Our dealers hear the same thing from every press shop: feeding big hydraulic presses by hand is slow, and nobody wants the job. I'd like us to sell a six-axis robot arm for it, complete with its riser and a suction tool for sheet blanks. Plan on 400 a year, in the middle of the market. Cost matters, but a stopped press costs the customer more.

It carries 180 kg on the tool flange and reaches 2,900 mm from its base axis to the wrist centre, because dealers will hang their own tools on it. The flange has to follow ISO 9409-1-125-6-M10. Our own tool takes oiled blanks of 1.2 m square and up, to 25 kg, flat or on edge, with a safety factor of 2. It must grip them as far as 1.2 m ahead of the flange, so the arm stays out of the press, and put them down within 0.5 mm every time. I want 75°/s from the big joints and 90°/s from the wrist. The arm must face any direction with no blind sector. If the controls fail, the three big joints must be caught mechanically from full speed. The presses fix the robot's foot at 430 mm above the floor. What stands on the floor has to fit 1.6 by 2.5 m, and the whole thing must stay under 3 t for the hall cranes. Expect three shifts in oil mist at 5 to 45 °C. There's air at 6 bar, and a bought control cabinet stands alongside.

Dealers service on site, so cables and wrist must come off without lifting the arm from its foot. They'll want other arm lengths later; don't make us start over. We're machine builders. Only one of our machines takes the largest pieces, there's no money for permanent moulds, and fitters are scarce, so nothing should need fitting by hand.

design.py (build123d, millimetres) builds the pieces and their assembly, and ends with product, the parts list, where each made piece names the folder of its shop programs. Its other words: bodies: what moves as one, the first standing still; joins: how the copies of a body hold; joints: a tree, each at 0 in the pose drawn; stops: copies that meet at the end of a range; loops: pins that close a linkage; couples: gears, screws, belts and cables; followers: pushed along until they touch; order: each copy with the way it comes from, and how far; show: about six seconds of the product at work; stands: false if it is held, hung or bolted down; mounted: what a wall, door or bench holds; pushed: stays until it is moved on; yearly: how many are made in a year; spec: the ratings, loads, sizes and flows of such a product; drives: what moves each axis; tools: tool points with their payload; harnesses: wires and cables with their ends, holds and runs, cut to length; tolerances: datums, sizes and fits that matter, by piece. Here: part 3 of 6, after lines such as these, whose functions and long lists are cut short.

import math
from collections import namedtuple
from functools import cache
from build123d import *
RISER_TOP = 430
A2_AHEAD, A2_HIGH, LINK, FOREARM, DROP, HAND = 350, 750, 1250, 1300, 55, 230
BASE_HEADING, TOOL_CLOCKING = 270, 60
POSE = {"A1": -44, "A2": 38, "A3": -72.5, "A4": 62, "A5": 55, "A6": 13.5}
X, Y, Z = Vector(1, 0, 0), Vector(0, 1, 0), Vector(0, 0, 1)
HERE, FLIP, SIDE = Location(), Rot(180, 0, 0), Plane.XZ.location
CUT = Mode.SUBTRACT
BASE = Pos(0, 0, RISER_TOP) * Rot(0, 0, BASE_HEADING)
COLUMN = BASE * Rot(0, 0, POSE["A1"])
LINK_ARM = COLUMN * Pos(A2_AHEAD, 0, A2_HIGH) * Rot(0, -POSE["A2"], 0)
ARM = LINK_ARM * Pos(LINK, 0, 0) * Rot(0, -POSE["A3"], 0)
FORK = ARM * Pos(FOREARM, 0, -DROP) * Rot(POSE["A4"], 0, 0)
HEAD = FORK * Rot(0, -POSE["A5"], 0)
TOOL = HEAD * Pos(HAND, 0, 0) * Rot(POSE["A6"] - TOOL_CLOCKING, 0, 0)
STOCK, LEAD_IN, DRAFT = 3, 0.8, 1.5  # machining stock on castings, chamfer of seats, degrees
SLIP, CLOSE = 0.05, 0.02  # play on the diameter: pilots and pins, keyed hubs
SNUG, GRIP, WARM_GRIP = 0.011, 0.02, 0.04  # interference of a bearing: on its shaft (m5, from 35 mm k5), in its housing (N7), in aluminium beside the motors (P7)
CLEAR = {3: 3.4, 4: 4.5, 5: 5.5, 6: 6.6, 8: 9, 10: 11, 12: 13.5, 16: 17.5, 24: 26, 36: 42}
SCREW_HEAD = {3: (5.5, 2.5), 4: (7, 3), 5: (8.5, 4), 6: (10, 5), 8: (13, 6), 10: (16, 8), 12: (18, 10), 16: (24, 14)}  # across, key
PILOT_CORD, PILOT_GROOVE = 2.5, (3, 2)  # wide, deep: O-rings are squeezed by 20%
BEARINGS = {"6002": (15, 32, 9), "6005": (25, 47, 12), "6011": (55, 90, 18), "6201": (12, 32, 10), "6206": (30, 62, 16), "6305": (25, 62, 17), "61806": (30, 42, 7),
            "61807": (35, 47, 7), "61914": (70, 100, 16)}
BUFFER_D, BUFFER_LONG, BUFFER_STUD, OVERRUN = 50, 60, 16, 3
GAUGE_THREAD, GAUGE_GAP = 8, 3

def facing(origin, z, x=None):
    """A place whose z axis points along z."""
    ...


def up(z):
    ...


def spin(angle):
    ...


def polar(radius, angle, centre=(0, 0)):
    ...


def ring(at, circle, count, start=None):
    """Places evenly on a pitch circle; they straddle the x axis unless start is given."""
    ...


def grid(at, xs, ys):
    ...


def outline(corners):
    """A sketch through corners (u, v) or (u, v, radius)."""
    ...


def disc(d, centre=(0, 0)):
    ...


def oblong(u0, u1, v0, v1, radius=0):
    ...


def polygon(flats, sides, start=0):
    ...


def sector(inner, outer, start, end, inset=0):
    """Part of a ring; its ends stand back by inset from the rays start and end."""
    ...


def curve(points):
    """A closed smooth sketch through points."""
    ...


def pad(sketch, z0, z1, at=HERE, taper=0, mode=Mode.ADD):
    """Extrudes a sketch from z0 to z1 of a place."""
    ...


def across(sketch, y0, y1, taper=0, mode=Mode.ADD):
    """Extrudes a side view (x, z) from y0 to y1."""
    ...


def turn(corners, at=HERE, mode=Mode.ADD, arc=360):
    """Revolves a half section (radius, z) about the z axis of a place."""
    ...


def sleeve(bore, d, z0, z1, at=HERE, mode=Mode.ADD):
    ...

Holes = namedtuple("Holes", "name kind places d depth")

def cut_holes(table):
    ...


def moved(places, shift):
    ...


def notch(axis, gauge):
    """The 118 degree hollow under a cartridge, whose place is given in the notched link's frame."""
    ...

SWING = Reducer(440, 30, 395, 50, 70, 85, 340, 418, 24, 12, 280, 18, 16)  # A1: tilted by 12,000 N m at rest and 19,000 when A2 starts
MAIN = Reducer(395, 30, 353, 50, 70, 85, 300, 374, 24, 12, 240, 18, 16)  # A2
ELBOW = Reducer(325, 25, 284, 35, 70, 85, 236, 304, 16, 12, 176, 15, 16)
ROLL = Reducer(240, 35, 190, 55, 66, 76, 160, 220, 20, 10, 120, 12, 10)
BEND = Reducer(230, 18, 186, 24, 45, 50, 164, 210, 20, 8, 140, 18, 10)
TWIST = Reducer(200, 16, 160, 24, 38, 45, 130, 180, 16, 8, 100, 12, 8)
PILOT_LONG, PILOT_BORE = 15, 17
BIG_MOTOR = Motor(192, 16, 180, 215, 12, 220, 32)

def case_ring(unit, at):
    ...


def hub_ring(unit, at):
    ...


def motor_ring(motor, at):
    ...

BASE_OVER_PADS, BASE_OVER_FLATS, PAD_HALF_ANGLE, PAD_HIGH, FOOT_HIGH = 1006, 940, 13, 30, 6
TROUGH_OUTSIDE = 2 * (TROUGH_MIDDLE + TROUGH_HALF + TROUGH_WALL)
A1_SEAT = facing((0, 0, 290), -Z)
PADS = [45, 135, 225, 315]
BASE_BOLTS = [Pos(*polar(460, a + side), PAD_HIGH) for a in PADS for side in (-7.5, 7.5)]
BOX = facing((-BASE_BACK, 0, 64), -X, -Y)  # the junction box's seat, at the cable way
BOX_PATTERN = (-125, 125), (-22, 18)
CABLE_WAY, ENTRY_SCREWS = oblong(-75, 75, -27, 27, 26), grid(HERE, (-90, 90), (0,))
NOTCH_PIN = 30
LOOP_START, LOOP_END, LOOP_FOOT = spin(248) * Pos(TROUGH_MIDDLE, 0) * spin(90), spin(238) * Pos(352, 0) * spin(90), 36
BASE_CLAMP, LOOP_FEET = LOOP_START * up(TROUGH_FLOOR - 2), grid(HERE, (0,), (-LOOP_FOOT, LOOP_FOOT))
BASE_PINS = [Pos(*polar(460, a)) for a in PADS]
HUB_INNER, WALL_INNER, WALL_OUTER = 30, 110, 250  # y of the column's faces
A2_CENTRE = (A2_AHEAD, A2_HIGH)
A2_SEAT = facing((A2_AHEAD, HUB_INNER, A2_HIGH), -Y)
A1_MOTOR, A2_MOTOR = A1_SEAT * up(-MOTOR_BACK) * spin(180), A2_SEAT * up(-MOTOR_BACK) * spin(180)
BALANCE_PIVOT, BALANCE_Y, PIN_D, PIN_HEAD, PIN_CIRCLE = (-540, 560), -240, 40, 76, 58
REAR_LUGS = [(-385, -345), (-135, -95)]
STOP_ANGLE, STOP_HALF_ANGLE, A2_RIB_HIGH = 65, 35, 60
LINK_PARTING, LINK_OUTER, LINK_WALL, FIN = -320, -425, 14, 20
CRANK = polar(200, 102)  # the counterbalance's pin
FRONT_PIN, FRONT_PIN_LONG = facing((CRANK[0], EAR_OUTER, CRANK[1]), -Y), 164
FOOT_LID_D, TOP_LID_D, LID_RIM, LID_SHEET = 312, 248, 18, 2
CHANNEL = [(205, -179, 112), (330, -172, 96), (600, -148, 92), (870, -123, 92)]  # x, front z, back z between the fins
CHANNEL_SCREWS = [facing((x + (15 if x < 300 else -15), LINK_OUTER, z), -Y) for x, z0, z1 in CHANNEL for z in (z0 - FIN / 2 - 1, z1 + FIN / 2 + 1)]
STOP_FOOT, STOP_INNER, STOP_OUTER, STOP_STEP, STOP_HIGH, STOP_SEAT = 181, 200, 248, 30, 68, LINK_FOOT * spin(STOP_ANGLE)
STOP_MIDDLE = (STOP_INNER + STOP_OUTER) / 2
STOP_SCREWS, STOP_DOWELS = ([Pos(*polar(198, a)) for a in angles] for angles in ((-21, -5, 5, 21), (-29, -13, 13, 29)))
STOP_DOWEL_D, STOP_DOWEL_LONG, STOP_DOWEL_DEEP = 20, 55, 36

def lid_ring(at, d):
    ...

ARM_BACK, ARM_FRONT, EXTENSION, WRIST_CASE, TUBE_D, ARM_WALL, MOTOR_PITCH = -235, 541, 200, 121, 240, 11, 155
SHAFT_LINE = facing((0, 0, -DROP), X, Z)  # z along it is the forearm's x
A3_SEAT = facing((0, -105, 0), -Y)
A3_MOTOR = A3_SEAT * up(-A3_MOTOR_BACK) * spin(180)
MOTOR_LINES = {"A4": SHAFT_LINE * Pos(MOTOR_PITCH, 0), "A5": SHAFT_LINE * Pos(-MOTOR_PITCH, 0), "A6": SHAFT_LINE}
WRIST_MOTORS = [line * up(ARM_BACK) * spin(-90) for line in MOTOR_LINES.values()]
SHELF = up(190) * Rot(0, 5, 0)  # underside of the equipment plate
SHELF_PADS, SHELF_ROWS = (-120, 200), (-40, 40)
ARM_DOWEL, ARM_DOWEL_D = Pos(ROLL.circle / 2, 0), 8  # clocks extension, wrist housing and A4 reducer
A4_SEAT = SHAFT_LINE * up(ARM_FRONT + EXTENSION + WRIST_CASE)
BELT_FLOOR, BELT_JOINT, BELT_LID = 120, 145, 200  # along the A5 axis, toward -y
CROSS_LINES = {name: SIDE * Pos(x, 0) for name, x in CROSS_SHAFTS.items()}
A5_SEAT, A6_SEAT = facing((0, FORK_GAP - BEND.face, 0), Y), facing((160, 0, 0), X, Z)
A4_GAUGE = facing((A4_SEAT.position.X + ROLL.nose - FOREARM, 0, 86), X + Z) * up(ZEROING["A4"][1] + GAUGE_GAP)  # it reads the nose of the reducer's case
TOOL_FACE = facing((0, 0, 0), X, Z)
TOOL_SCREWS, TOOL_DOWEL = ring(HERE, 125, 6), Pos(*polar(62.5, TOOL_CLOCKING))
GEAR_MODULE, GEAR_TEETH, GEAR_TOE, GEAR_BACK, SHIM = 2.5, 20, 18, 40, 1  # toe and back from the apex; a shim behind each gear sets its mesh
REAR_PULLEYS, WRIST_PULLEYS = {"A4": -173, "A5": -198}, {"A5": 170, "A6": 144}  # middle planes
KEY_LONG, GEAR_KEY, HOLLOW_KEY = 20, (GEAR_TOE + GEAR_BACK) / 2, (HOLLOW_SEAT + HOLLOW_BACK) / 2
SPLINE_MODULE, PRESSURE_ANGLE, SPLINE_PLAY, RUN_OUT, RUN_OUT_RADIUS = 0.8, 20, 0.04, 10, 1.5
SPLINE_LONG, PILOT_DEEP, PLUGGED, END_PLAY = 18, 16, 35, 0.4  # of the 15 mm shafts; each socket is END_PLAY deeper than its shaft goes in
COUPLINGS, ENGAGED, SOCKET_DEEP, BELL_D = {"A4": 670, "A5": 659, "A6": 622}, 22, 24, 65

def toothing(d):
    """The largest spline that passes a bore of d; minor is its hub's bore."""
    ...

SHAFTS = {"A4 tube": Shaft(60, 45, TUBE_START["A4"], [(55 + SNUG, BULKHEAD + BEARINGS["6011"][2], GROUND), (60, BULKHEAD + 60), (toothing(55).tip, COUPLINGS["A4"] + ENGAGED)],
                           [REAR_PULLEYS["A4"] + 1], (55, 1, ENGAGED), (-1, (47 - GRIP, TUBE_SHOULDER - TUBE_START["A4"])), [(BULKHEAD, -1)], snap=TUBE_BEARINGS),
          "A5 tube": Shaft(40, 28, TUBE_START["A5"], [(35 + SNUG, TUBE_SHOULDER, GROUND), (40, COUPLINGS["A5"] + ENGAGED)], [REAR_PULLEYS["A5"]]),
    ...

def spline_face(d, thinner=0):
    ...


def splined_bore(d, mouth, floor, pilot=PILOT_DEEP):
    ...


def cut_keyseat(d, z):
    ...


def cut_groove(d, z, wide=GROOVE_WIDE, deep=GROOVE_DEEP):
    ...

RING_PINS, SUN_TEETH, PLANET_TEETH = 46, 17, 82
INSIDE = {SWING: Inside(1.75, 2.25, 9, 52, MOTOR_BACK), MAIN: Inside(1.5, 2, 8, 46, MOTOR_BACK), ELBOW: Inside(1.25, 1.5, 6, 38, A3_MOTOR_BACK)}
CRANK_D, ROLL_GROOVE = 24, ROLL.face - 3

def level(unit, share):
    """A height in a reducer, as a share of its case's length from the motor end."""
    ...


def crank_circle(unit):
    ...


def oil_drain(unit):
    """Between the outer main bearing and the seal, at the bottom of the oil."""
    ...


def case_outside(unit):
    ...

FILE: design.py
@cache
def make_reducer_case(unit):
    r, hub = unit.pilot / 2, unit.hub / 2
    with BuildPart() as case:
        if unit in INSIDE:
            low, high = level(unit, 0.3), level(unit, 0.62)
            turn([*case_outside(unit), (r - 16, unit.nose), (r - 16, high), (r - 26, high), (r - 26, low), (r - 16, low), (r - 16, -unit.back)])
            with BuildSketch(Plane.XY.offset(low)), PolarLocations(r - 26, RING_PINS):
                Circle(INSIDE[unit].pin / 2)
            extrude(amount=high - low)
        else:
            turn([*case_outside(unit), (hub, unit.nose), (hub, 12), (hub - 6, 6), (hub, 0), (hub, -unit.back)])
        if unit in (BEND, TWIST):
            sleeve(31, unit.hub, -unit.back, 1.8 - unit.back)
        if unit in (SWING, ELBOW):
            drain = oil_drain(unit)
            turn([(0, 1), (drain.d / 2, 1), (drain.d / 2, -drain.depth), (4, -drain.depth), (4, -20), (0, -20)], drain.places[0], CUT)
        if unit is ROLL:
            cut_holes([Holes("dowel", "drill", [ARM_DOWEL * FLIP], ARM_DOWEL_D + CLOSE, 10), notch("A4", A4_SEAT.inverse() * Pos(FOREARM, 0, -DROP) * A4_GAUGE)])
        cut_groove(unit.pilot, -PILOT_LONG / 2, *PILOT_GROOVE)
        cut_holes([Holes("screws", "drill", case_ring(unit, up(unit.thick)), CLEAR[unit.screw], unit.thick + 1)])
    return case.part


def locating_ring(d, z, play=0, mode=Mode.ADD):
    sleeve(d - 2, d + 4 + play, z - 2 - play, z + 2 + play, mode=mode)


def carrier_threads(unit):
    return Holes("output", "tap", hub_ring(unit, up(unit.face)), unit.hub_screw, 2 * unit.hub_screw + 2 if unit.hub_screw < 16 else 28)


@cache
def make_reducer_carrier(unit):
    hub = (unit.hub - SLIP) / 2
    with BuildPart() as carrier:
        if unit in INSIDE:
            inside, race = INSIDE[unit], unit.pilot / 2 - 42
            sleeve(36, 2 * race, level(unit, 0.12), level(unit, 0.3))
            turn([(18, level(unit, 0.62)), (race, level(unit, 0.62)), (race, level(unit, 0.8)), (hub, level(unit, 0.8)), (hub, unit.face - 1), (hub - 1, unit.face),
                  (0, unit.face), (0, unit.nose), (18, unit.nose)])
            for place in ring(HERE, crank_circle(unit), 3):
                pad(disc(inside.eccentric - 2 * inside.throw - 1), level(unit, 0.3), level(unit, 0.62), place)
            for place in ring(HERE, crank_circle(unit), 3, 0):
                pad(disc(CRANK_D + SLIP), -unit.back, level(unit, 0.8), place, mode=CUT)
            locating_ring(36, level(unit, 0.2), SLIP, CUT)
        else:
            bore = 56 if unit is ROLL else 40
            mouth = {ROLL: [(28, unit.face)], BEND: [(40, unit.face), (40, unit.face - 6), (0, unit.face - 6)], TWIST: [(0, unit.face)]}[unit]
            if unit is not ROLL:
                mouth += [(0, unit.nose - 7.8), (bore / 2, unit.nose - 7.8)]
            turn([(bore / 2, 2 - unit.back), (hub, 2 - unit.back), (hub, -0.1), (hub - 6.1, 6), (hub, 12.1), (hub, unit.face - 1), (hub - 1, unit.face), *mouth])
        if unit is ROLL:
            cut_groove(unit.hub, ROLL_GROOVE)
            locating_ring(56, 0, SLIP, CUT)
        cut_holes([Holes("screws", "drill", hub_ring(unit, up(unit.face)), CLEAR[10], unit.face + unit.back) if unit is ROLL else carrier_threads(unit)])
    return carrier.part


@cache
def make_main_bearing(unit):
    with BuildPart() as bearing:
        sleeve(unit.pilot - 84 + SLIP, unit.pilot - 32, 0, level(unit, 0.3) - level(unit, 0.13))
    return bearing.part


def disc_thick(unit):
    return (level(unit, 0.62) - level(unit, 0.3)) / 2


@cache
def make_cycloid_disc(unit):
    inside, circle, points = INSIDE[unit], unit.pilot / 2 - 26, []
    for k in range(8 * (RING_PINS - 1)):
        angle = 360 * k / (8 * (RING_PINS - 1))
        pin, swing = Vector(polar(circle, angle)), Vector(polar(inside.throw, RING_PINS * angle))
        points.append(tuple(pin - swing - (pin - swing * RING_PINS).normalized() * (inside.pin / 2 + 0.25)))
    with BuildPart() as wheel:
        pad(curve(points), 0.6, disc_thick(unit) - 0.6)
        Hole(20)
        with PolarLocations(crank_circle(unit) / 2, 6):
            Hole(inside.eccentric / 2 + SLIP)
    return wheel.part


@cache
def make_crank(unit):
    """Crankshaft with its planet wheel, drawn at the pitch circle"""
    inside, low = INSIDE[unit], level(unit, 0.3)
    with BuildPart() as crank:
        pad(disc(inside.module * PLANET_TEETH - 0.2), level(unit, 0.01), level(unit, 0.11))
        pad(disc(CRANK_D), level(unit, 0.11), level(unit, 0.8) - 0.5)
        for k, side in enumerate((1, -1)):
            pad(disc(inside.eccentric, (side * inside.throw, 0)), low + k * disc_thick(unit) + 0.1, low + (k + 1) * disc_thick(unit) - 0.1)
    return crank.part

@cache
def make_input_gear(unit):
    """Sun wheel on a shaft whose spline slides into the motor; the wheel is drawn at the pitch circle"""
    end, d = -INSIDE[unit].motor_back - 48, BIG_MOTOR.socket
    with BuildPart() as gear:
        pad((spline_face(d, SPLINE_PLAY) & disc(toothing(d).tip)).face(), end, end + PLUGGED + 1)
        pad(disc(d), end + PLUGGED + 1, -unit.back - 1)
        pad(disc(INSIDE[unit].module * SUN_TEETH), -unit.back - 1, level(unit, 0.12))
        pad(disc(36 - SLIP), level(unit, 0.12), level(unit, 0.28))
        locating_ring(36, level(unit, 0.2))
    return gear.part


def make_eccentric_shaft(unit):
    with BuildPart() as shaft:
        if unit is ROLL:
            mouth, floor = (x - A4_SEAT.position.X for x in (COUPLINGS["A4"], COUPLINGS["A4"] + SOCKET_DEEP))
            turn([(18, mouth), (BELL_D / 2 - 1, mouth), (BELL_D / 2, mouth + 3), (BELL_D / 2, -100), ((56 - SLIP) / 2, -95), ((56 - SLIP) / 2, unit.nose - 6), (18, unit.nose - 6)])
            locating_ring(56, 0)
            splined_bore(SHAFTS["A4 tube"].spline[0], mouth, floor, 2)
            pad(disc(BEARINGS["61806"][1] + CLOSE), floor, floor + 9, mode=CUT)
        else:
            pad(disc(40 - SLIP), 2 - unit.back, unit.nose - 8)
        if unit is BEND:
            splined_bore(SHAFTS["A5 input"].spline[0], 2 - unit.back, 2 - unit.back + PLUGGED + END_PLAY)
        if unit is TWIST:
            apex = -A6_SEAT.position.X
            turn([(0, apex + GEAR_TOE), (7.5, apex + GEAR_TOE), (7.5, apex + GEAR_BACK + SHIM), (15, apex + GEAR_BACK + SHIM), (15, 2 - unit.back), (0, 2 - unit.back)])
            cut_keyseat(15, apex + GEAR_KEY)
    return shaft.part


# ---------------------------------------------------------------- servomotors
MOTOR_GROOVE = 1.8


def motor_sockets(motor):
    """Mouths of the M23 power and resolver sockets."""
    if motor is BIG_MOTOR:
        return [facing((114, 28, z), Y) for z in (-118, -160)]
    return [Pos(88, y, z) * Rot(0, 15, 0) for y, z in ((-20, -104), (20, -128))]


@cache
def make_motor_housing(motor):
    w, long = motor.square, motor.length
    corner = motor.circle / 2 - SCREW_HEAD[motor.screw][0] / 2 - 3
    side = w / 2 - 3
    edge = corner * math.sqrt(2) - side
    body = [tuple(Vector(side, e).rotate(Axis.Z, a))[:2] for a in range(0, 360, 90) for e in (-edge, edge)]
    with BuildPart() as housing:
        pad(oblong(-w / 2, w / 2, -w / 2, w / 2, w / 9), -motor.thick, 0)
        turn([(0, 0), ((motor.pilot - SLIP) / 2, 0), ((motor.pilot - SLIP) / 2, 3), (motor.pilot / 2 - 1, 4), (0, 4)])
        if motor is BIG_MOTOR:
            cut_groove(motor.pilot, MOTOR_GROOVE)
        pad(outline([(*p, 5) for p in body]), -0.8 * long, -motor.thick)
        pad(outline([(*p, 8) for p in body]), -0.8 * long, 8 - long, taper=14)
        pad(disc(w / 5), 8 - long, -long, taper=20)
        for share in (0.62, 0.79):  # seams of the brake housing and the end cap
            pad((disc(2 * w) - outline([(0.98 * u, 0.98 * v, 5) for u, v in body])).face(), -share * long, 1.5 - share * long, mode=CUT)
        for place in ring(up(8 - long) * FLIP, 0.66 * w, 4):  # the end cap's screws
            pad(disc(SCREW_HEAD[5][0]), 0, 4, place)
            pad(polygon(SCREW_HEAD[5][1], 6), 1, 4, place, mode=CUT)
        with BuildSketch(Plane.XY.offset(-0.78 * long)), PolarLocations(side, 4), GridLocations(0, edge * 0.8, 1, 3):
            Rectangle(6, 4)
        extrude(amount=0.78 * long - motor.thick)
        for socket in motor_sockets(motor):
            pad(disc(26), -44, 0, socket)
            pad(disc(24), side - 22, socket.position.X - 6, facing((0, *tuple((socket * up(-30)).position)[1:]), X))
        bearing = motor.socket / 2 + 18
        turn([(0, 5), (bearing - 6, 5), (bearing - 6, -2), (bearing, -2), (bearing, -18), (corner - 8, -18), (corner - 8, -0.78 * long), (bearing, -0.78 * long),
              (bearing, 13 - long), (0, 13 - long)], mode=CUT)
        cut_holes([Holes("screws", "drill", moved(motor_ring(motor, HERE), up(motor.thick)), CLEAR[motor.screw], motor.thick + 1)])
    return housing.part


def motor_bores(motor):
    """Diameters of the shaft, the rotor and the stator."""
    stator = motor.circle - SCREW_HEAD[motor.screw][0] - 22
    return motor.socket + 15, round(0.6 * stator), stator


@cache
def make_motor_rotor(motor):
    shaft, rotor, _ = motor_bores(motor)
    with BuildPart() as spindle:
        pad(disc(shaft - SLIP), 15 - motor.length, 3)
        pad(disc(rotor), -0.58 * motor.length, -32)
        for z0, z1 in ((-32, -13 - SLIP), (SLIP - 2, 3)):  # shoulders at the front bearing
            pad(disc(shaft + 5), z0, z1)
        splined_bore(motor.socket, 3, -motor.socket - 17 - END_PLAY)
    return spindle.part


@cache
def make_motor_stator(motor):
    _, rotor, stator = motor_bores(motor)
    with BuildPart() as pack:
        sleeve(rotor + 1.5, stator, -0.58 * motor.length, -32)
        sleeve(rotor + 8, stator - 10, -0.58 * motor.length - 10, -22)
    return pack.part


@cache
def make_motor_brake(motor):
    shaft, rotor, _ = motor_bores(motor)
    with BuildPart() as brake:
        sleeve(shaft + 1, rotor + 24, -0.78 * motor.length, -0.66 * motor.length)
    return brake.part


@cache
def make_motor_ring(motor, play):
    """A bearing of the rotor, or the resolver round its tail."""
    with BuildPart() as part:
        sleeve(motor_bores(motor)[0] + play, motor.socket + 36, -11, 0)
    return part.part


# ---------------------------------------------------------------- counterbalance
CRANK_AT = Vector(*CRANK).rotate(Axis.Z, POSE["A2"]) + Vector(*A2_CENTRE) - Vector(*BALANCE_PIVOT)
BALANCE = COLUMN * SIDE * Pos(*BALANCE_PIVOT, -BALANCE_Y) * spin(math.degrees(math.atan2(CRANK_AT.Y, CRANK_AT.X)))
# The 328 mm stroke drives 0.71 l of oil into two accumulators, which hold 1.71 l of nitrogen at 100 bar and 0.19 l of oil with the link upright.
# Level, 142 bar take 6,000 of the 10,000 N m off A2; a fast full stroke at 45 C ends at 277 bar and 60 kN.
PISTON_D, ROD_D, ROD_LONG, OIL_PORT, HOOD_HIGH, HOOD_SHEET = 63, 35, 630, 480, 160, 1.5  # the piston stops 21 short of the port at the buffer
# Bronze spacers between the lugs locate the cylinder, with 1 mm of play a side for the casting; the rod's eye floats clear of its cheeks
REAR_EYE, ROD_EYE, SPACER_D, SPACER_THICK = 190, 52, 60, 9
SPACERS = [up(side * (REAR_EYE / 2 + SPACER_THICK / 2 + 0.3)) for side in (1, -1)]
ALONG_X = facing((0, 0, 0), X)
HOOD_SCREWS = [facing((x, HOOD_HIGH, z), Y) for x in (125, 450) for z in (-22, 22)]
HOOD_THREADS = Holes("hood", "tap", HOOD_SCREWS, 6, 14)
VESSEL_THREADS = Holes("accumulators", "tap", [facing((420, y, 0), -X) for y in (-103, 103)], 20, 24)
PIN_LONG = {"rear": REAR_LUGS[1][1] - REAR_LUGS[0][0] - 2, "front": FRONT_PIN_LONG}
PIN_HOLES = [Holes("screws", "drill", ring(up(8), PIN_CIRCLE, 3), CLEAR[8], 9)]


def make_balance_cylinder():
    with BuildPart() as cylinder:
        pad(disc(84), -REAR_EYE / 2, REAR_EYE / 2)
        turn([(0, 30), (40, 30), (48, 60), (48, 500), (34, 520), (0, 520)], ALONG_X)
        pad(oblong(420, 496, -135, HOOD_HIGH, 6), -35, 35)
        pad(oblong(110, 140, 0, HOOD_HIGH, 4), -35, 35)
        turn([(0, 35), (8, 35), (8, 45), (25, 45), (25, 70, 3), (0, 70)], Pos(OIL_PORT, -85))  # pressure gauge
        pad(polygon(22, 6), 35, 52, Pos(OIL_PORT, 85))  # filling valve with burst disc
        turn([(0, 70), (PISTON_D / 2, 70), (PISTON_D / 2, 485), (ROD_D / 2, 485), (ROD_D / 2, 521), (0, 521)], ALONG_X, CUT)
        Hole(PIN_D / 2)
        cut_holes([HOOD_THREADS, VESSEL_THREADS, Holes("oil ways", "drill", VESSEL_THREADS.places, 10, OIL_PORT - 415)])
        across(disc(8, (OIL_PORT, 0)), -103, 103, mode=CUT)
        across(disc(4, (74, 0)), -50, 0, mode=CUT)  # breather
    return cylinder.part


def make_accumulator():
    with BuildPart() as vessel:
        turn([(0, -18), (10, -18), (10, 0), (16, 0), (16, 20), (50, 45, 40), (50, 192, 40), (12, 217), (12, 232), (0, 232)])
        turn([(0, -19), (6, -19), (6, 24), (44, 50, 34), (44, 187, 34), (8, 210), (0, 210)], mode=CUT)
    return vessel.part


def make_balance_rod():
    with BuildPart() as rod:
        pad(disc(84), -ROD_EYE / 2, ROD_EYE / 2)
        turn([(0, -ROD_LONG), ((PISTON_D - SLIP) / 2, -ROD_LONG), ((PISTON_D - SLIP) / 2, 40 - ROD_LONG), ((ROD_D - SLIP) / 2, 40 - ROD_LONG), ((ROD_D - SLIP) / 2, -80),
              (24, -80), (24, -30), (0, -30)], ALONG_X)
        Hole(PIN_D / 2)
    return rod.part


def pin_section(long):
    r = (PIN_D - SLIP) / 2
    return [(0, -long), (r - 1, -long), (r, 2 - long), (r, 0), (PIN_HEAD / 2, 0), (PIN_HEAD / 2, 7), (PIN_HEAD / 2 - 1, 8), (0, 8)]


def pivot_pin(long):
    with BuildPart() as pin:
        turn(pin_section(long))
        cut_holes(PIN_HOLES)
    return pin.part


def spacer_section():
    r, half = (PIN_D + 0.1) / 2, SPACER_THICK / 2
    return [(r + LEAD_IN, -half), (SPACER_D / 2, -half), (SPACER_D / 2, half), (r + LEAD_IN, half), (r, half - LEAD_IN), (r, LEAD_IN - half)]


def make_pivot_spacer():
    with BuildPart() as spacer:
        turn(spacer_section())
    return spacer.part


def make_rear_pin():
    return pivot_pin(PIN_LONG["rear"])


def make_front_pin():
    return pivot_pin(PIN_LONG["front"])


# A sheet bent along points that lie on its right face, in the XY plane of a place; radius is the inner one.
Strip = namedtuple("Strip", "points thick radius at")


def fold(strip, z0, z1):
    p, thick, small, large = [Vector(*q) for q in strip.points], strip.thick, (strip.radius,), (strip.radius + strip.thick,)
    ways = [(b - a).normalized() for a, b in zip(p, p[1:])]
    right, left = [], []
    for k, q in enumerate(p):
        a, b = ways[max(k - 1, 0)], ways[min(k, len(ways) - 1)]
        other = q + Z.cross(a + b) * (thick / (1 + a.dot(b)))
        radii = ((), ()) if k in (0, len(ways)) else (large, small) if a.cross(b).Z > 0 else (small, large)
        right.append((q.X, q.Y, *radii[0]))
        left.append((other.X, other.Y, *radii[1]))
    pad(outline(right + left[::-1]), z0, z1, strip.at)


HOOD_STRIP = Strip([(-110, 95), (120, 95), (HOOD_HIGH, 55), (HOOD_HIGH, -55), (120, -95), (-110, -95)], HOOD_SHEET, 2, ALONG_X)


def make_balance_hood():
    with BuildPart() as hood:
        fold(HOOD_STRIP, -40, 540)
        pad(outline([(-50, 60), (45, 60, 20), (70, -45, 30), (220, -120), (-50, -120)]), -100, 100, mode=CUT)
        cut_holes([Holes("screws", "drill", moved(HOOD_SCREWS, up(HOOD_SHEET)), CLEAR[6], 3)])
    return hood.part


A2_BUFFERS = [spin(-way * STOP_HALF_ANGLE) * Pos(STOP_MIDDLE, 0, 40) * Rot(way * 90, 0, 0) for way in (1, -1)]
STOP_GRIP = 16
STOP_HOLES = [Holes("head pockets", "spot", moved(STOP_SCREWS, up(STOP_GRIP)), 20, STOP_HIGH - STOP_GRIP + 1),
              Holes("screws", "drill", moved(STOP_SCREWS, FLIP), CLEAR[12], STOP_GRIP + 1), Holes("dowels", "ream", moved(STOP_DOWELS, FLIP), STOP_DOWEL_D + 0.03, STOP_DOWEL_LONG - STOP_DOWEL_DEEP + 1),
              Holes("buffers", "tap", A2_BUFFERS, 10, BUFFER_STUD + 3)]


def make_a2_stop():
    with BuildPart() as stop:
        pad(sector(STOP_INNER, STOP_OUTER, -STOP_HALF_ANGLE, STOP_HALF_ANGLE), 0, STOP_HIGH)
        pad(sector(STOP_FOOT, STOP_OUTER, -STOP_HALF_ANGLE, STOP_HALF_ANGLE), 0, STOP_STEP)
        cut_holes(STOP_HOLES)
    return stop.part


def make_stop_dowel():
    with BuildPart() as dowel:
        pad(disc(STOP_DOWEL_D + SNUG), 0, STOP_DOWEL_LONG)
        chamfer(dowel.edges().filter_by(GeomType.CIRCLE), 0.5)
    return dowel.part


# ---------------------------------------------------------------- covers of the link arm
def lid(d):
    with BuildPart() as plate:
        pad(disc(d), 0, LID_SHEET)
        with Locations(lid_ring(HERE, d)):
            Hole(CLEAR[6] / 2)
    return plate.part


def make_foot_lid():
    return lid(FOOT_LID_D)


def make_top_lid():
    return lid(TOP_LID_D)


def make_channel_cover():
    with BuildPart() as cover:
        pad(outline([(x, z - FIN, 8) for x, z, _ in CHANNEL] + [(x, z + FIN, 8) for x, _, z in CHANNEL[::-1] if x != 600]), 0, LID_SHEET)
        with Locations([(p.position.X, p.position.Z) for p in CHANNEL_SCREWS]):
            Hole(CLEAR[6] / 2)
    return cover.part


# ---------------------------------------------------------------- junction box and resolver board
BOX_WIDE, BOX_LOW, BOX_HIGH, BOX_DEEP, BOX_SHEET, BOX_LIP = 320, -48, 215, 190, 3, 26
PANEL = up(BOX_DEEP + BOX_SHEET)
PANEL_SCREWS = grid(PANEL, (-135, 135), (BOX_LOW + 17, BOX_HIGH - 17))
MOTOR_SOCKET, DATA_SOCKET, TOOL_SOCKET, AIR_INLET = (PANEL * Pos(*p) for p in ((0, 10), (-138, 18), (-98, -8), (110, 10)))
MOTOR_SOCKET_SCREWS = grid(MOTOR_SOCKET, (-65, 65), (-16, 16))  # Han 24 B
BOARD_SIZE, BOARD_THICK, STANDOFF = (190, 100), 1.6, 12
BOARD = Pos(0, 125, STANDOFF)
BOARD_SCREWS = grid(HERE, (-89, 0, 89), (-44, 44))
RESOLVER_PLUGS, HOST_PLUG = [(x, -32) for x in range(-75, 76, 30)], (-78, 30)
RESOLVER_PINS = ("REF+", "REF-", "SIN{}+", "SIN{}-", "COS{}+", "COS{}-", "TEMP{}", "GND")
HOST_PINS = ("+24V", "GND", "TX+", "TX-", "RX+", "RX-")
BULKHEAD_THREAD = 20  # M20 x 1.5
CLINCH = {4: (5.4, 7.9, 2), 6: (8.7, 11, 4)}  # self-clinching nuts: shank, body, height
EARTH_STUDS, RING_TERMINAL = grid(up(BOX_SHEET), (118, -118), (100,)), 0.8
TRAY_HOLES = [Holes("panel nuts", "drill", moved(PANEL_SCREWS, up(-BOX_SHEET)), CLINCH[6][0], 4), Holes("earth studs", "drill", moved(EARTH_STUDS, up(-BOX_SHEET) * FLIP), 6, 4)]
# The panel and its sockets stay on the box; it is wired and serviced through the window behind a lid that carries nothing.
BOX_WINDOW, BOX_LID, LID_GASKET = (-134, 134, 54, 180), (-156, 156, 44, 190), (3, 2)  # the gasket free and squeezed
BOX_LID_SCREWS = grid(PANEL, (-146, 146), (70, 164))
PANEL_HOLES = [Holes("socket nuts", "drill", MOTOR_SOCKET_SCREWS, CLINCH[4][0], 4), Holes("lid nuts", "drill", BOX_LID_SCREWS, CLINCH[6][0], 4)]
ENTRY_THICK, FEED_PITCH = 16, 18
POWER_D, RESOLVER_D, AIR_D, BUS_D, EARTH_D = dict(zip(POSE, (13, 13, 13, 10, 10, 10))), 6.8, 16, 7, 4.2
FEED_X = {axis: FEED_PITCH * (k - 2.5) for k, axis in enumerate(POSE)}
# Each line has an insert of its own in the cable entry, motor cables in one row and resolver cables in the other: x, y, diameter
INSERTS = {**{f"{axis} power": (x, -11, POWER_D[axis]) for axis, x in FEED_X.items()}, **{f"{axis} resolver": (x, 13, RESOLVER_D) for axis, x in FEED_X.items()},
           "air": (63, 2, AIR_D), "bus": (-63, -8, BUS_D), "earth": (-62, 10, EARTH_D)}
TRAY_STRIP = Strip([(BOX_LOW + BOX_LIP, BOX_DEEP), (BOX_LOW, BOX_DEEP), (BOX_LOW, 0), (BOX_HIGH, 0), (BOX_HIGH, BOX_DEEP), (BOX_HIGH - BOX_LIP, BOX_DEEP)],
                   BOX_SHEET, BOX_SHEET, ALONG_X)
PANEL_STRIP = Strip([(side * (BOX_WIDE / 2 + 2 * BOX_SHEET), z) for side in (1, -1) for z in (1, PANEL.position.Z)[::side]], BOX_SHEET, BOX_SHEET, SIDE)


def make_junction_tray():
    with BuildPart() as tray:
        fold(TRAY_STRIP, -BOX_WIDE / 2, BOX_WIDE / 2)
        pad(CABLE_WAY, 0, BOX_SHEET, mode=CUT)
        cut_holes([Holes("screws", "drill", grid(up(BOX_SHEET), *BOX_PATTERN), CLEAR[8], 4), Holes("cable entry", "drill", moved(ENTRY_SCREWS, up(BOX_SHEET)), CLEAR[6], 4),
                   Holes("standoffs", "drill", [BOARD * p * up(BOX_SHEET - STANDOFF) for p in BOARD_SCREWS], 4.2, 4), *TRAY_HOLES])
    return tray.part


def make_connector_panel():
    with BuildPart() as panel:
        fold(PANEL_STRIP, -BOX_HIGH, -BOX_LOW)
        pad(oblong(-56, 56, -18, 18, 3), 1, -BOX_SHEET, MOTOR_SOCKET, mode=CUT)
        pad(oblong(*BOX_WINDOW, 8), 1, -BOX_SHEET, PANEL, mode=CUT)
        cut_holes([Holes("screws", "drill", PANEL_SCREWS, CLEAR[6], 4), Holes("sockets", "drill", [DATA_SOCKET, TOOL_SOCKET, AIR_INLET], BULKHEAD_THREAD + 0.4, 4), *PANEL_HOLES])
    return panel.part


def box_lid_face():
    return (oblong(*BOX_LID, 8) - [disc(CLEAR[6], tuple(p.position)[:2]) for p in BOX_LID_SCREWS]).face()


def make_box_lid():
    with BuildPart() as cover:
        pad(box_lid_face(), 0, LID_SHEET)
    return cover.part


def make_lid_gasket():
    with BuildPart() as gasket:
        pad(box_lid_face(), 0, LID_GASKET[0])
        pad(oblong(*BOX_WINDOW, 8), 0, LID_GASKET[0], mode=CUT)
    return gasket.part


def make_cable_entry():
    """A split frame whose conductive rubber inserts each seal round one cable and earth its bared screen all round."""
    with BuildPart() as frame:
        pad(oblong(-102, 102, -38, 38, 8), 0, ENTRY_THICK)
        for x, y, d in INSERTS.values():
            pad(disc(d, (x, y)), 0, ENTRY_THICK, mode=CUT)
        with Locations(ENTRY_SCREWS):
            Hole(CLEAR[6] / 2)
    return frame.part


GASKET_THICK, GASKET_WIDE = 5, 10  # the tray's edge squeezes it to the sheet's 3 mm


def make_box_gasket():
    with BuildPart() as gasket:
        pad(oblong(BOX_LOW, BOX_HIGH, 1, BOX_DEEP - BOX_SHEET), 0, GASKET_THICK)
        pad(oblong(BOX_LOW + GASKET_WIDE, BOX_HIGH - GASKET_WIDE, 1 + GASKET_WIDE, BOX_DEEP), 0, GASKET_THICK, mode=CUT)
    return gasket.part


def make_resolver_board():
    with BuildPart() as board:
        with BuildSketch():
            Rectangle(*BOARD_SIZE)
            with Locations(BOARD_SCREWS):
                Circle(1.6, mode=CUT)
        extrude(amount=BOARD_THICK)
    return board.part


def make_motor_socket():
    with BuildPart() as socket:
        pad(oblong(-72, 72, -23, 23, 4), 0, 4)
        pad(oblong(-59, 59, -21, 21, 5), 4, 29)
        pad(oblong(-55, 55, -17, 17, 3), -14, 0)
        pad(oblong(-55, 55, -17, 17, 3), 12, 29, mode=CUT)
        with GridLocations(130, 32, 2, 2):
            Hole(CLEAR[4] / 2)
    return socket.part


@cache
def make_bulkhead(bore):
    """A round socket or an air union for a panel hole, held by a lock nut."""
    with BuildPart() as fitting:
        pad(disc(BULKHEAD_THREAD), -16, 0)
        pad(polygon(27, 6), 0, 7)
        pad(disc(23), 7, 28)
        if bore:
            Hole(bore / 2)
    return fitting.part


# ---------------------------------------------------------------- equipment on the forearm
SHELF_THICK, INTERFACE_SHEET, INTERFACE_X, INTERFACE_DEEP, INTERFACE_SLOPE = 12, 4, 290, 272, 15
VALVE_BOX = Pos(30, 15, SHELF_THICK)
VALVE_BOX_FEET = (-122, 122)
VALVE_BOX_SCREWS = grid(HERE, VALVE_BOX_FEET, (-68, 68))
INTERFACE_SCREWS = grid(up(-INTERFACE_SHEET) * FLIP, (INTERFACE_X + 32,), (-170, -225))
INTERFACE_PORTS = [Pos(INTERFACE_X, y, -INTERFACE_DEEP) * Rot(0, INTERFACE_SLOPE, 0) * Pos(x, 0) * FLIP for x, y in ((110, 215), (48, 195))]  # air, signals
ELBOW_CLAMPS = [Pos(x, -150) * spin(90) * FLIP for x in (362, 262)]
SHELF_CLIPS = [Pos(130, 128) * spin(180) * FLIP, Pos(-62, 128) * spin(160) * FLIP]
SHELF_HOSE_CLAMP = Pos(468, 55, SHELF_THICK)
SHELF_HOLES = [Holes("clamps", "tap", moved(ELBOW_CLAMPS + SHELF_CLIPS, FLIP * up(SHELF_THICK)) + [SHELF_HOSE_CLAMP], 10, SHELF_THICK + 3),
               Holes("box and interface plate", "tap", [VALVE_BOX * p for p in VALVE_BOX_SCREWS] + moved(INTERFACE_SCREWS, FLIP * up(SHELF_THICK + INTERFACE_SHEET)), 6, SHELF_THICK + 2)]


def make_equipment_plate():
    with BuildPart() as plate:
        pad(outline([(-175, -75, 10), (215, -75, 15), (236, -172, 10), (390, -172, 10), (415, -40, 15), (490, 10, 10), (490, 150, 10), (360, 250, 10), (285, 250, 10),
                     (285, 150, 15), (-175, 150, 10)]), 0, SHELF_THICK)
        with Locations(grid(HERE, SHELF_PADS, SHELF_ROWS)):
            Hole(CLEAR[10] / 2)
        pad(oblong(-10, 14, -100, -65, 10), 0, SHELF_THICK, mode=CUT)  # the key's way to the A3 oil plug
        cut_holes(SHELF_HOLES)
    return plate.part


INTERFACE_KNEE = (INTERFACE_X, -INTERFACE_DEEP)
INTERFACE_STRIP = Strip([(INTERFACE_X + 50, 0), (INTERFACE_X, 0), INTERFACE_KNEE, polar(138, -INTERFACE_SLOPE, INTERFACE_KNEE)], INTERFACE_SHEET, INTERFACE_SHEET, SIDE)


def make_interface_plate():
    with BuildPart() as plate:
        fold(INTERFACE_STRIP, -248, -150)
        cut_holes([Holes("screws", "drill", INTERFACE_SCREWS, CLEAR[6], 5), Holes("ports", "drill", INTERFACE_PORTS, BULKHEAD_THREAD + 0.4, 5)])
    return plate.part


VALVE_PORTS = [facing((x, 67, 62), Y) for x in (-150, -95)]  # air, signals
VALVE_OUTLETS = [facing((202, y, 45), X) for y in (10, 40)]
VALVE_INPUTS = facing((202, -22, 45), X)  # from the vacuum switches


def make_valve_box():
    with BuildPart() as box:
        pad(oblong(-190, 190, -55, 55, 6), 14, 84)
        pad(oblong(-192, 192, -57, 57, 8), 84, 98)
        fillet(box.edges().group_by(Axis.Z)[-1], 3)
        for screw in grid(up(98), (-180, 0, 180), (-45, 45)):  # the lid's sunk screws
            sleeve(7, 9, -2, 0, screw, CUT)
            pad(oblong(-4, 4, -0.6, 0.6), -1.5, 0, screw, mode=CUT)
        for x in VALVE_BOX_FEET:
            pad(oblong(x - 12, x + 12, -78, 78, 4), 0, 4)
            pad(oblong(x - 12, x + 12, -50, 50), 4, 14)
        for port in [*VALVE_PORTS, *VALVE_OUTLETS, VALVE_INPUTS]:
            pad(polygon(22, 6), -13, 0, port)
        with Locations(VALVE_BOX_SCREWS):
            Hole(CLEAR[6] / 2)
    return box.part


# ---------------------------------------------------------------- suction tool
# Its six cups pull 7,200 N at -0.6 bar, and on oiled sheet (friction 0.1) hold 720 N sideways. With a factor of 2 that carries a blank of 30 kg
# level at 11 m/s2 and upright at 2 m/s2; the 180 kg are the rating of the robot's flange.
ADAPTER_SQUARE, ADAPTER_THICK, ADAPTER_REACH = 220, 15, 250
ADAPTER_CORNER = 40  # clears the fork at both ends of A5
BOOM, BOOM_WALL, BOOM_FROM, BOOM_TO, BOOM_Y = 60, 5, 40, 1500, 65
BAR, BAR_WALL, BAR_LONG, BAR_X = 40, 4, 900, (600, 1000, 1400)
BOOM_TOP = ADAPTER_SQUARE / 2 - 10 - ADAPTER_THICK
BOOM_SCREWS = grid(up(BOOM_TOP + ADAPTER_THICK), (90, 220), (-BOOM_Y, BOOM_Y))
BAR_SCREWS = grid(up(BOOM_TOP - BOOM - BAR_WALL) * FLIP, BAR_X, (-BOOM_Y, BOOM_Y))
CUP_Y = BAR_LONG / 2 - 30
EJECTOR, EJECTOR_SCREWS = Pos(400, 0, BOOM_TOP), grid(up(8), (-110, 110), (-BOOM_Y, BOOM_Y))
TOOL_CLAMP = Pos(-70, -82, ADAPTER_THICK) * spin(20)
ADAPTER_HOLES = [Holes("flange screws", "drill", moved(TOOL_SCREWS, up(ADAPTER_THICK)), CLEAR[10], ADAPTER_THICK + 1),
                 Holes("dowel", "ream", [TOOL_DOWEL * up(ADAPTER_THICK)], 10, ADAPTER_THICK + 2),
                 Holes("conduit clamp", "tap", [TOOL_CLAMP], 10, ADAPTER_THICK + 3)]
SHELF_PLATE_HOLES = [Holes("boom screws", "drill", moved(BOOM_SCREWS, up(-BOOM_TOP)), CLEAR[8], ADAPTER_THICK + 1)]


def wall_holes(name, places, d, size, wall, access):
    """A bolt clamps one wall of a tube; its nut or head is reached through the other."""
    return [Holes(name, "drill", places, d, wall + 1), Holes(f"{name}, access", "drill", moved(places, up(-size) * FLIP), access, wall + 1)]


TOP_BOLTS = [*moved(BOOM_SCREWS, up(-ADAPTER_THICK)), *(EJECTOR * p * up(-8) for p in EJECTOR_SCREWS)]
BOOM_HOLES = wall_holes("bolts", [Pos(p.position.X, 0, BOOM / 2) for p in TOP_BOLTS[::2]] + [Pos(x, 0, -BOOM / 2) * FLIP for x in BAR_X], CLEAR[8], BOOM, BOOM_WALL, 22)
BAR_HOLES = [*wall_holes("booms", grid(up(BAR / 2), (0,), (-BOOM_Y, BOOM_Y)), CLEAR[8], BAR, BAR_WALL, 15),
             *wall_holes("cups", grid(up(-BAR / 2) * FLIP, (0,), (-CUP_Y, CUP_Y)), CLEAR[10], BAR, BAR_WALL, 25)]


def make_adapter_plate():
    with BuildPart() as plate:
        with BuildSketch():
            RectangleRounded(ADAPTER_SQUARE, ADAPTER_SQUARE, ADAPTER_CORNER)
        extrude(amount=ADAPTER_THICK)
        cut_holes(ADAPTER_HOLES)
    return plate.part


def make_adapter_shelf():
    with BuildPart() as shelf:
        pad(outline([(ADAPTER_THICK, -95), (ADAPTER_REACH, -95, 12), (ADAPTER_REACH, 95, 12), (ADAPTER_THICK, 95)]), 0, ADAPTER_THICK)
        cut_holes(SHELF_PLATE_HOLES)
    return shelf.part


def make_adapter_gusset():
    with BuildPart() as gusset:
        pad(outline([(ADAPTER_THICK, -95), (ADAPTER_THICK + 25, -95), (ADAPTER_REACH - 15, BOOM_TOP - 25), (ADAPTER_REACH - 15, BOOM_TOP), (ADAPTER_THICK + 15, BOOM_TOP),
                     (ADAPTER_THICK, BOOM_TOP - 15)]), 0, ADAPTER_THICK)
    return gusset.part


def box_tube(size, wall, start, end, at, holes):
    with BuildPart() as tube:
        with BuildSketch(Plane(at).offset(start)):
            RectangleRounded(size, size, 2)
            Rectangle(size - 2 * wall, size - 2 * wall, mode=CUT)
        extrude(amount=end - start)
        cut_holes(holes)
    return tube.part


def make_boom():
    return box_tube(BOOM, BOOM_WALL, BOOM_FROM, BOOM_TO, ALONG_X, BOOM_HOLES)


def make_cross_bar():
    return box_tube(BAR, BAR_WALL, -BAR_LONG / 2, BAR_LONG / 2, SIDE, BAR_HOLES)


EJECTOR_PORTS = [facing((97, y, 32), X) for y in (-50, -30, -10, 10, 30, 50)]
EJECTOR_INLETS = [facing((-20, y, -12), -X) for y in (-12, 12)]
EJECTOR_SOCKET = facing((-20, 0, -34), -X)


def make_ejector_block():
    with BuildPart() as block:
        pad(oblong(-125, 125, -85, 85, 8), 0, 8)
        for x in (-62, 0, 62):
            pad(oblong(x - 29, x + 29, -75, 75, 6), 8, 66)
        pad(oblong(-13, 30, -26, 26, 4), -46, 0)
        for port in [*EJECTOR_PORTS, *EJECTOR_INLETS, EJECTOR_SOCKET]:
            pad(disc(14), -7, 0, port)
        with Locations(EJECTOR_SCREWS):
            Hole(CLEAR[8] / 2)
    return block.part


CUP_PORT, CUP_STEM, CUP_D = facing((-18, 0, 18), -X), 18, 160


def make_suction_cup():
    with BuildPart() as cup:
        turn([(0, -CUP_STEM), (5, -CUP_STEM), (5, 0), (15, 0), (15, 34), (62, 42), (48, 50), (CUP_D / 2, 66), (CUP_D / 2 - 2, 68), (40, 54), (0, 54)])
        pad(disc(12), -10, 0, CUP_PORT)
    return cup.part


# ---------------------------------------------------------------- riser
FLOOR_PLATE_TOP, FLOOR_PLATE_THICK, FLOOR_HALF, FLOOR_FRONT, FLOOR_BACK, FLOOR_CORNER = 155, 30, 710, -495, 1700, 50
RISER_FLATS, RISER_SHEET, TOP_FLATS, TOP_THICK = 860, 12, 1050, 40
TOP_OPENING = TROUGH_OUTSIDE + 14  # the base's trough hangs through it
LEVELLERS = grid(up(FLOOR_PLATE_TOP), (55 - FLOOR_HALF, FLOOR_HALF - 55), (FLOOR_FRONT + 85, FLOOR_BACK - 85))
LEVELLER_LONG, LEVELLER_TIP, LEVELLER_FOOT = 200, 20, 45
TOP_SEAT, TOP_PAD = TOP_THICK - 2, oblong(396, 550, -122, 122, 12)  # four pads under the base's feet are faced in one set-up after welding
# Six welded feet outside the riser are drawn down on foundation blocks, which are grouted in once it is level; two lie under the hatch, and a socket reaches
# all from above. An emergency stop's 28,000 N m of tilt take 25 of a stud's 120 kN, and friction under the feet holds A1's peak three times over
FOUNDATION = [Pos(x, y) for x, y in ((-648, 25), (-648, 295), (-300, 660), (300, 660), (648, 295), (648, -295))]
FOUNDATION_STUD, BLOCK_TOP, ANCHOR_FOOT_D, ANCHOR_WELL, ANCHOR_SEAT = 148, 5, 100, 64, 113
SPARE_HOLES = [Pos(x, y, FLOOR_PLATE_TOP) for x, y in ((-585, -250), (-505, -350))]
HATCH, HATCH_SCREWS = Pos(-648, 160, FLOOR_PLATE_TOP), grid(up(3), (-30, 30), (-190, 190))
FLOOR_HOLES = [Holes("levelling screws", "tap", LEVELLERS, 36, FLOOR_PLATE_THICK + 4), Holes("hatch", "tap", [HATCH * p * up(-3) for p in HATCH_SCREWS], 6, 12),
               Holes("spare", "drill", SPARE_HOLES, 22, FLOOR_PLATE_THICK + 1)]
TOP_HOLES = [Holes("robot", "tap", [spin(BASE_HEADING) * p * up(TOP_SEAT - PAD_HIGH) for p in BASE_BOLTS], 24, TOP_SEAT + 6),
             Holes("locating pins", "ream", [spin(BASE_HEADING) * p * up(TOP_SEAT) for p in BASE_PINS[1::2]], 20, TOP_SEAT + 2),
             Holes("hold-downs", "drill", ring(up(TOP_THICK), 900, 4, 0), 8.5, TOP_THICK + 1)]

def make_floor_plate():
    with BuildPart() as plate:
        with BuildSketch(Plane.XY.offset(FLOOR_PLATE_TOP - FLOOR_PLATE_THICK)) as plan:
            add(oblong(-FLOOR_HALF, FLOOR_HALF, FLOOR_FRONT, FLOOR_BACK))
            chamfer(plan.vertices(), FLOOR_CORNER)
            Circle(150, mode=CUT)
            with Locations(FOUNDATION):
                Circle(ANCHOR_WELL / 2, mode=CUT)
        extrude(amount=FLOOR_PLATE_THICK)
        cut_holes(FLOOR_HOLES)
    return plate.part


def make_foundation_stud():
    with BuildPart() as block:
        pad(disc(24), -FOUNDATION_STUD, 0)
        pad(disc(ANCHOR_FOOT_D), -FOUNDATION_STUD, BLOCK_TOP - FOUNDATION_STUD)
    return block.part


def anchor_foot_section():
    r, bore, top = ANCHOR_FOOT_D / 2, CLEAR[24] / 2 + 2, FLOOR_PLATE_TOP - FLOOR_PLATE_THICK
    return [(bore, BLOCK_TOP), (r, BLOCK_TOP), (r, top), (ANCHOR_WELL / 2, top), (ANCHOR_WELL / 2, ANCHOR_SEAT), (bore, ANCHOR_SEAT)]


def make_anchor_foot():
    with BuildPart() as foot:
        turn(anchor_foot_section())
    return foot.part


LEVELLER_THREAD = Holes("screw", "tap", [up(LEVELLER_FOOT)], 36, LEVELLER_FOOT - LEVELLER_TIP + 4)


def make_levelling_foot():
    floor = LEVELLER_FOOT - LEVELLER_THREAD.depth
    with BuildPart() as foot:
        turn([(0, 0), (40, 0), (40, 6, 2), (24, 30, 10), (24, LEVELLER_FOOT), (18, LEVELLER_FOOT), (18, floor), (0, floor)])
    return foot.part


RISER_CORNERS = [polar(RISER_FLATS / 2 / math.cos(math.pi / 8), 22.5 + 45 * k) for k in range(4)]
RISER_STRIP = Strip([(RISER_FLATS / 2, 0), *RISER_CORNERS, (-RISER_FLATS / 2, 0)], RISER_SHEET, 20, HERE)


def make_riser_wall():
    with BuildPart() as wall:
        fold(RISER_STRIP, 0, RISER_TOP - TOP_SEAT - FLOOR_PLATE_TOP)
    return wall.part


def make_riser_top():
    with BuildPart() as top:
        pad(polygon(TOP_FLATS, 8, 22.5), 0, TOP_THICK)
        Hole(TOP_OPENING / 2)
        for angle in PADS:
            pad(TOP_PAD, TOP_SEAT, TOP_THICK, spin(angle), mode=CUT)
        cut_holes(TOP_HOLES)
    return top.part


def make_sword_pin():
    """It locates along y only, so that the distance to the round pin needn't agree."""
    with BuildPart() as pin:
        pad(disc(20 + GRIP), 0, TOP_THICK + 30)
        chamfer(pin.edges().filter_by(GeomType.CIRCLE), 1)
        for angle in (0, 180):
            pad(outline([(1.5, -11), (12, -11), (12, 11), (1.5, 11), (7, 0)]), TOP_SEAT, TOP_THICK + 30, spin(angle), mode=CUT)
    return pin.part


def make_hatch():
    with BuildPart() as hatch:
        pad(oblong(-60, 60, -245, 245, 4), 0, 3)
        with Locations(HATCH_SCREWS):
            Hole(CLEAR[6] / 2)
    return hatch.part


# ---------------------------------------------------------------- standard parts
@cache
def make_cap_screw(m, long):
    head, key = SCREW_HEAD[m]
    with BuildPart() as screw:
        turn([(0, -long), (m / 2 - 0.6, -long), (m / 2, 0.6 - long), (m / 2, 0), (head / 2, 0), (head / 2, 0.9 * m), (head * 0.44, m), (0, m)])
        pad(polygon(key, 6), 0.45 * m, m, mode=CUT)
    return screw.part


@cache
def make_button_screw(long):
    with BuildPart() as screw:
        turn([(0, -long), (2.4, -long), (3, 0.6 - long), (3, 0), (5.25, 0), (5.25, 0.5), (4.2, 2.3, 3), (2.4, 3.3), (0, 3.3)])
        pad(polygon(4, 6), 1.2, 3.3, mode=CUT)
    return screw.part


@cache
def make_bolt(m, long, flats, head):
    with BuildPart() as bolt:
        turn([(0, -long), (m / 2 - 0.6, -long), (m / 2, 0.6 - long), (m / 2, 0), (0, 0)])
        pad(polygon(flats, 6), 0, head)
    return bolt.part


@cache
def make_nut(m, flats, high):
    with BuildPart() as nut:
        pad(polygon(flats, 6), 0, high)
        Hole(m / 2)
    return nut.part


FLANGE_NUTS = {6: (10, 14.2, 7.3), 8: (13, 17.9, 9.4), 10: (15, 21.8, 11.4)}  # DIN 6926: across flats, flange, height


@cache
def make_flange_nut(m):
    flats, flange, high = FLANGE_NUTS[m]
    with BuildPart() as nut:
        turn([(0, 0), (flange / 2, 0), (flange / 2, 1.2), (flats / 2 - 0.5, 2.5), (flats / 2 - 0.5, high, 1), (0, high)])
        pad(polygon(flats, 6), 0, 0.75 * high)
        Hole(m / 2)
    return nut.part


@cache
def make_clinch_nut(m):
    shank, body, high = CLINCH[m]
    with BuildPart() as nut:
        turn([(m / 2, -0.9), (shank / 2, -0.9), (shank / 2, 0), (body / 2, 0), (body / 2, high), (m / 2, high)])
    return nut.part


@cache
def make_headless(m, long, key=0):
    """A set screw, taper plug or stud."""
    with BuildPart() as screw:
        turn([(0, -long), (m / 2 - 0.6, -long), (m / 2, 0.6 - long), (m / 2, 0), (0, 0)])
        if key:
            pad(polygon(key, 6), -0.4 * long, 0, mode=CUT)
    return screw.part


@cache
def make_bush(bore, d, long):
    """A washer, standoff or dowel."""
    with BuildPart() as bush:
        sleeve(bore, d, 0, long)
    return bush.part


@cache
def make_studded(d, high, stud, stud_long):
    """A round head on a stud or plug: buffer, blanking screw, grease nipple or cap."""
    with BuildPart() as part:
        turn([(0, -stud_long), (stud / 2 - 0.6, -stud_long), (stud / 2, 0.6 - stud_long), (stud / 2, 0), (d / 2, 0), (d / 2, high, min(high / 2, 4)), (0, high)])
        if stud == 16:
            pad(polygon(8, 6), 0, high, mode=CUT)
    return part.part


@cache
def make_gauge(feeler):
    """A gauge cartridge under its cap, with the sprung feeler drawn back."""
    with BuildPart() as cartridge:
        turn([(0, -feeler), (1.5, 1.5 - feeler), (1.5, -8), (GAUGE_THREAD / 2, -8), (GAUGE_THREAD / 2, 0), (6, 0), (6, 14, 2), (0, 14)])
        pad(polygon(13, 6), 0, 4)
    return cartridge.part


def make_notch_pin():
    with BuildPart() as pin:
        turn([(0, -12), (4, -12), (4, 0), (6, 0), (6, NOTCH_PIN), (4, NOTCH_PIN), (0, NOTCH_PIN - 2.4)])
        pad(polygon(13, 6), 0, 10)
    return pin.part


Clamp = namedtuple("Clamp", "bore high")
BIG_CLAMP, TALL_CLAMP, SMALL_CLAMP, END_CLAMP, CABLE_CLAMP = Clamp(66, 50), Clamp(47.5, 46), Clamp(47.5, 36), Clamp(38.5, 36), Clamp(31, 28)
CLAMP_STUD = 12


@cache
def make_clamp(size):
    """A hinged conduit clamp on a central M10 screw; the conduit runs along x."""
    with BuildPart() as clamp:
        pad(disc(10), -CLAMP_STUD, 0)
        pad(disc(34), 0, size.high)
        turn([(0, -18), (size.bore / 2 + 9, -18, 4), (size.bore / 2 + 9, 18, 4), (0, 18)], up(size.high) * ALONG_X)
        pad(oblong(-10, 10, -size.bore / 2 - 18, size.bore / 2 + 18, 6), size.high - 9, size.high + 9)
        pad(disc(size.bore), -20, 20, up(size.high) * ALONG_X, mode=CUT)
    return clamp.part


LOOP_SADDLE, SADDLE_GRIP = Clamp(46, 38), 38


def make_loop_clamp():
    """A split clamp on two screws, which can't turn under the pull of the A1 loop."""
    r, high = LOOP_SADDLE.bore / 2, LOOP_SADDLE.high
    with BuildPart() as clamp:
        turn([(0, -18), (r + 5, -18, 3), (r + 5, 18, 3), (0, 18)], up(high) * ALONG_X)
        pad(oblong(-9, 9, -LOOP_FOOT, LOOP_FOOT), SADDLE_GRIP - 16, SADDLE_GRIP)
        for foot in LOOP_FEET:
            pad(disc(20), 0, SADDLE_GRIP, foot)
            pad(disc(CLEAR[8]), 0, SADDLE_GRIP, foot, mode=CUT)
        pad(disc(2 * r), -20, 20, up(high) * ALONG_X, mode=CUT)
    return clamp.part


# ---------------------------------------------------------------- places in the product
def on(frame, places, lift=0):
    return [frame * place * up(lift) for place in places]


Stage = namedtuple("Stage", "unit case carrier turned motor")
STAGES = {"A1": Stage(SWING, COLUMN * A1_SEAT, BASE * A1_SEAT, POSE["A1"], COLUMN * A1_MOTOR),
          "A2": Stage(MAIN, COLUMN * A2_SEAT, LINK_ARM * facing((0, HUB_INNER, 0), -Y), POSE["A2"], COLUMN * A2_MOTOR),
          "A3": Stage(ELBOW, ARM * A3_SEAT, LINK_ARM * Pos(LINK, 0, 0) * A3_SEAT, -POSE["A3"], ARM * A3_MOTOR)}
A1, A2, A3 = STAGES.values()
BIG_MOTORS, SMALL_MOTORS = [s.motor for s in STAGES.values()], on(ARM, WRIST_MOTORS)
OUTER_LINE, INNER_LINE = ARM * SHAFT_LINE, FORK * facing((-FOREARM, 0, 0), X, Z)
STUB_LINES = {axis: ARM * MOTOR_LINES[axis] for axis in REAR_PULLEYS}
BIG_ROTORS, SMALL_ROTORS = moved(BIG_MOTORS, spin(180)), moved([*STUB_LINES.values(), INNER_LINE], up(ARM_BACK))
CROSS = {axis: FORK * line * spin(180 / GEAR_TEETH) for axis, line in CROSS_LINES.items()}
A5_LINE, SLEEVE_LINE, FLANGE, LID = FORK * SIDE, HEAD * SIDE * spin(180 / GEAR_TEETH), TOOL * TOOL_FACE, FORK * SIDE * up(BELT_JOINT)
JUNCTION, EQUIPMENT, WRIST_HOUSING = BASE * BOX, ARM * SHELF, OUTER_LINE * up(ARM_FRONT + EXTENSION)
LINES = {"A4 stub": STUB_LINES["A4"], "A5 stub": STUB_LINES["A5"], "A5 input": A5_LINE, "A6 shaft": INNER_LINE, "A6 pinion": INNER_LINE,
         "A4 tube": OUTER_LINE, "A5 tube": INNER_LINE, "A5 pinion": INNER_LINE, "A6 sleeve": SLEEVE_LINE}
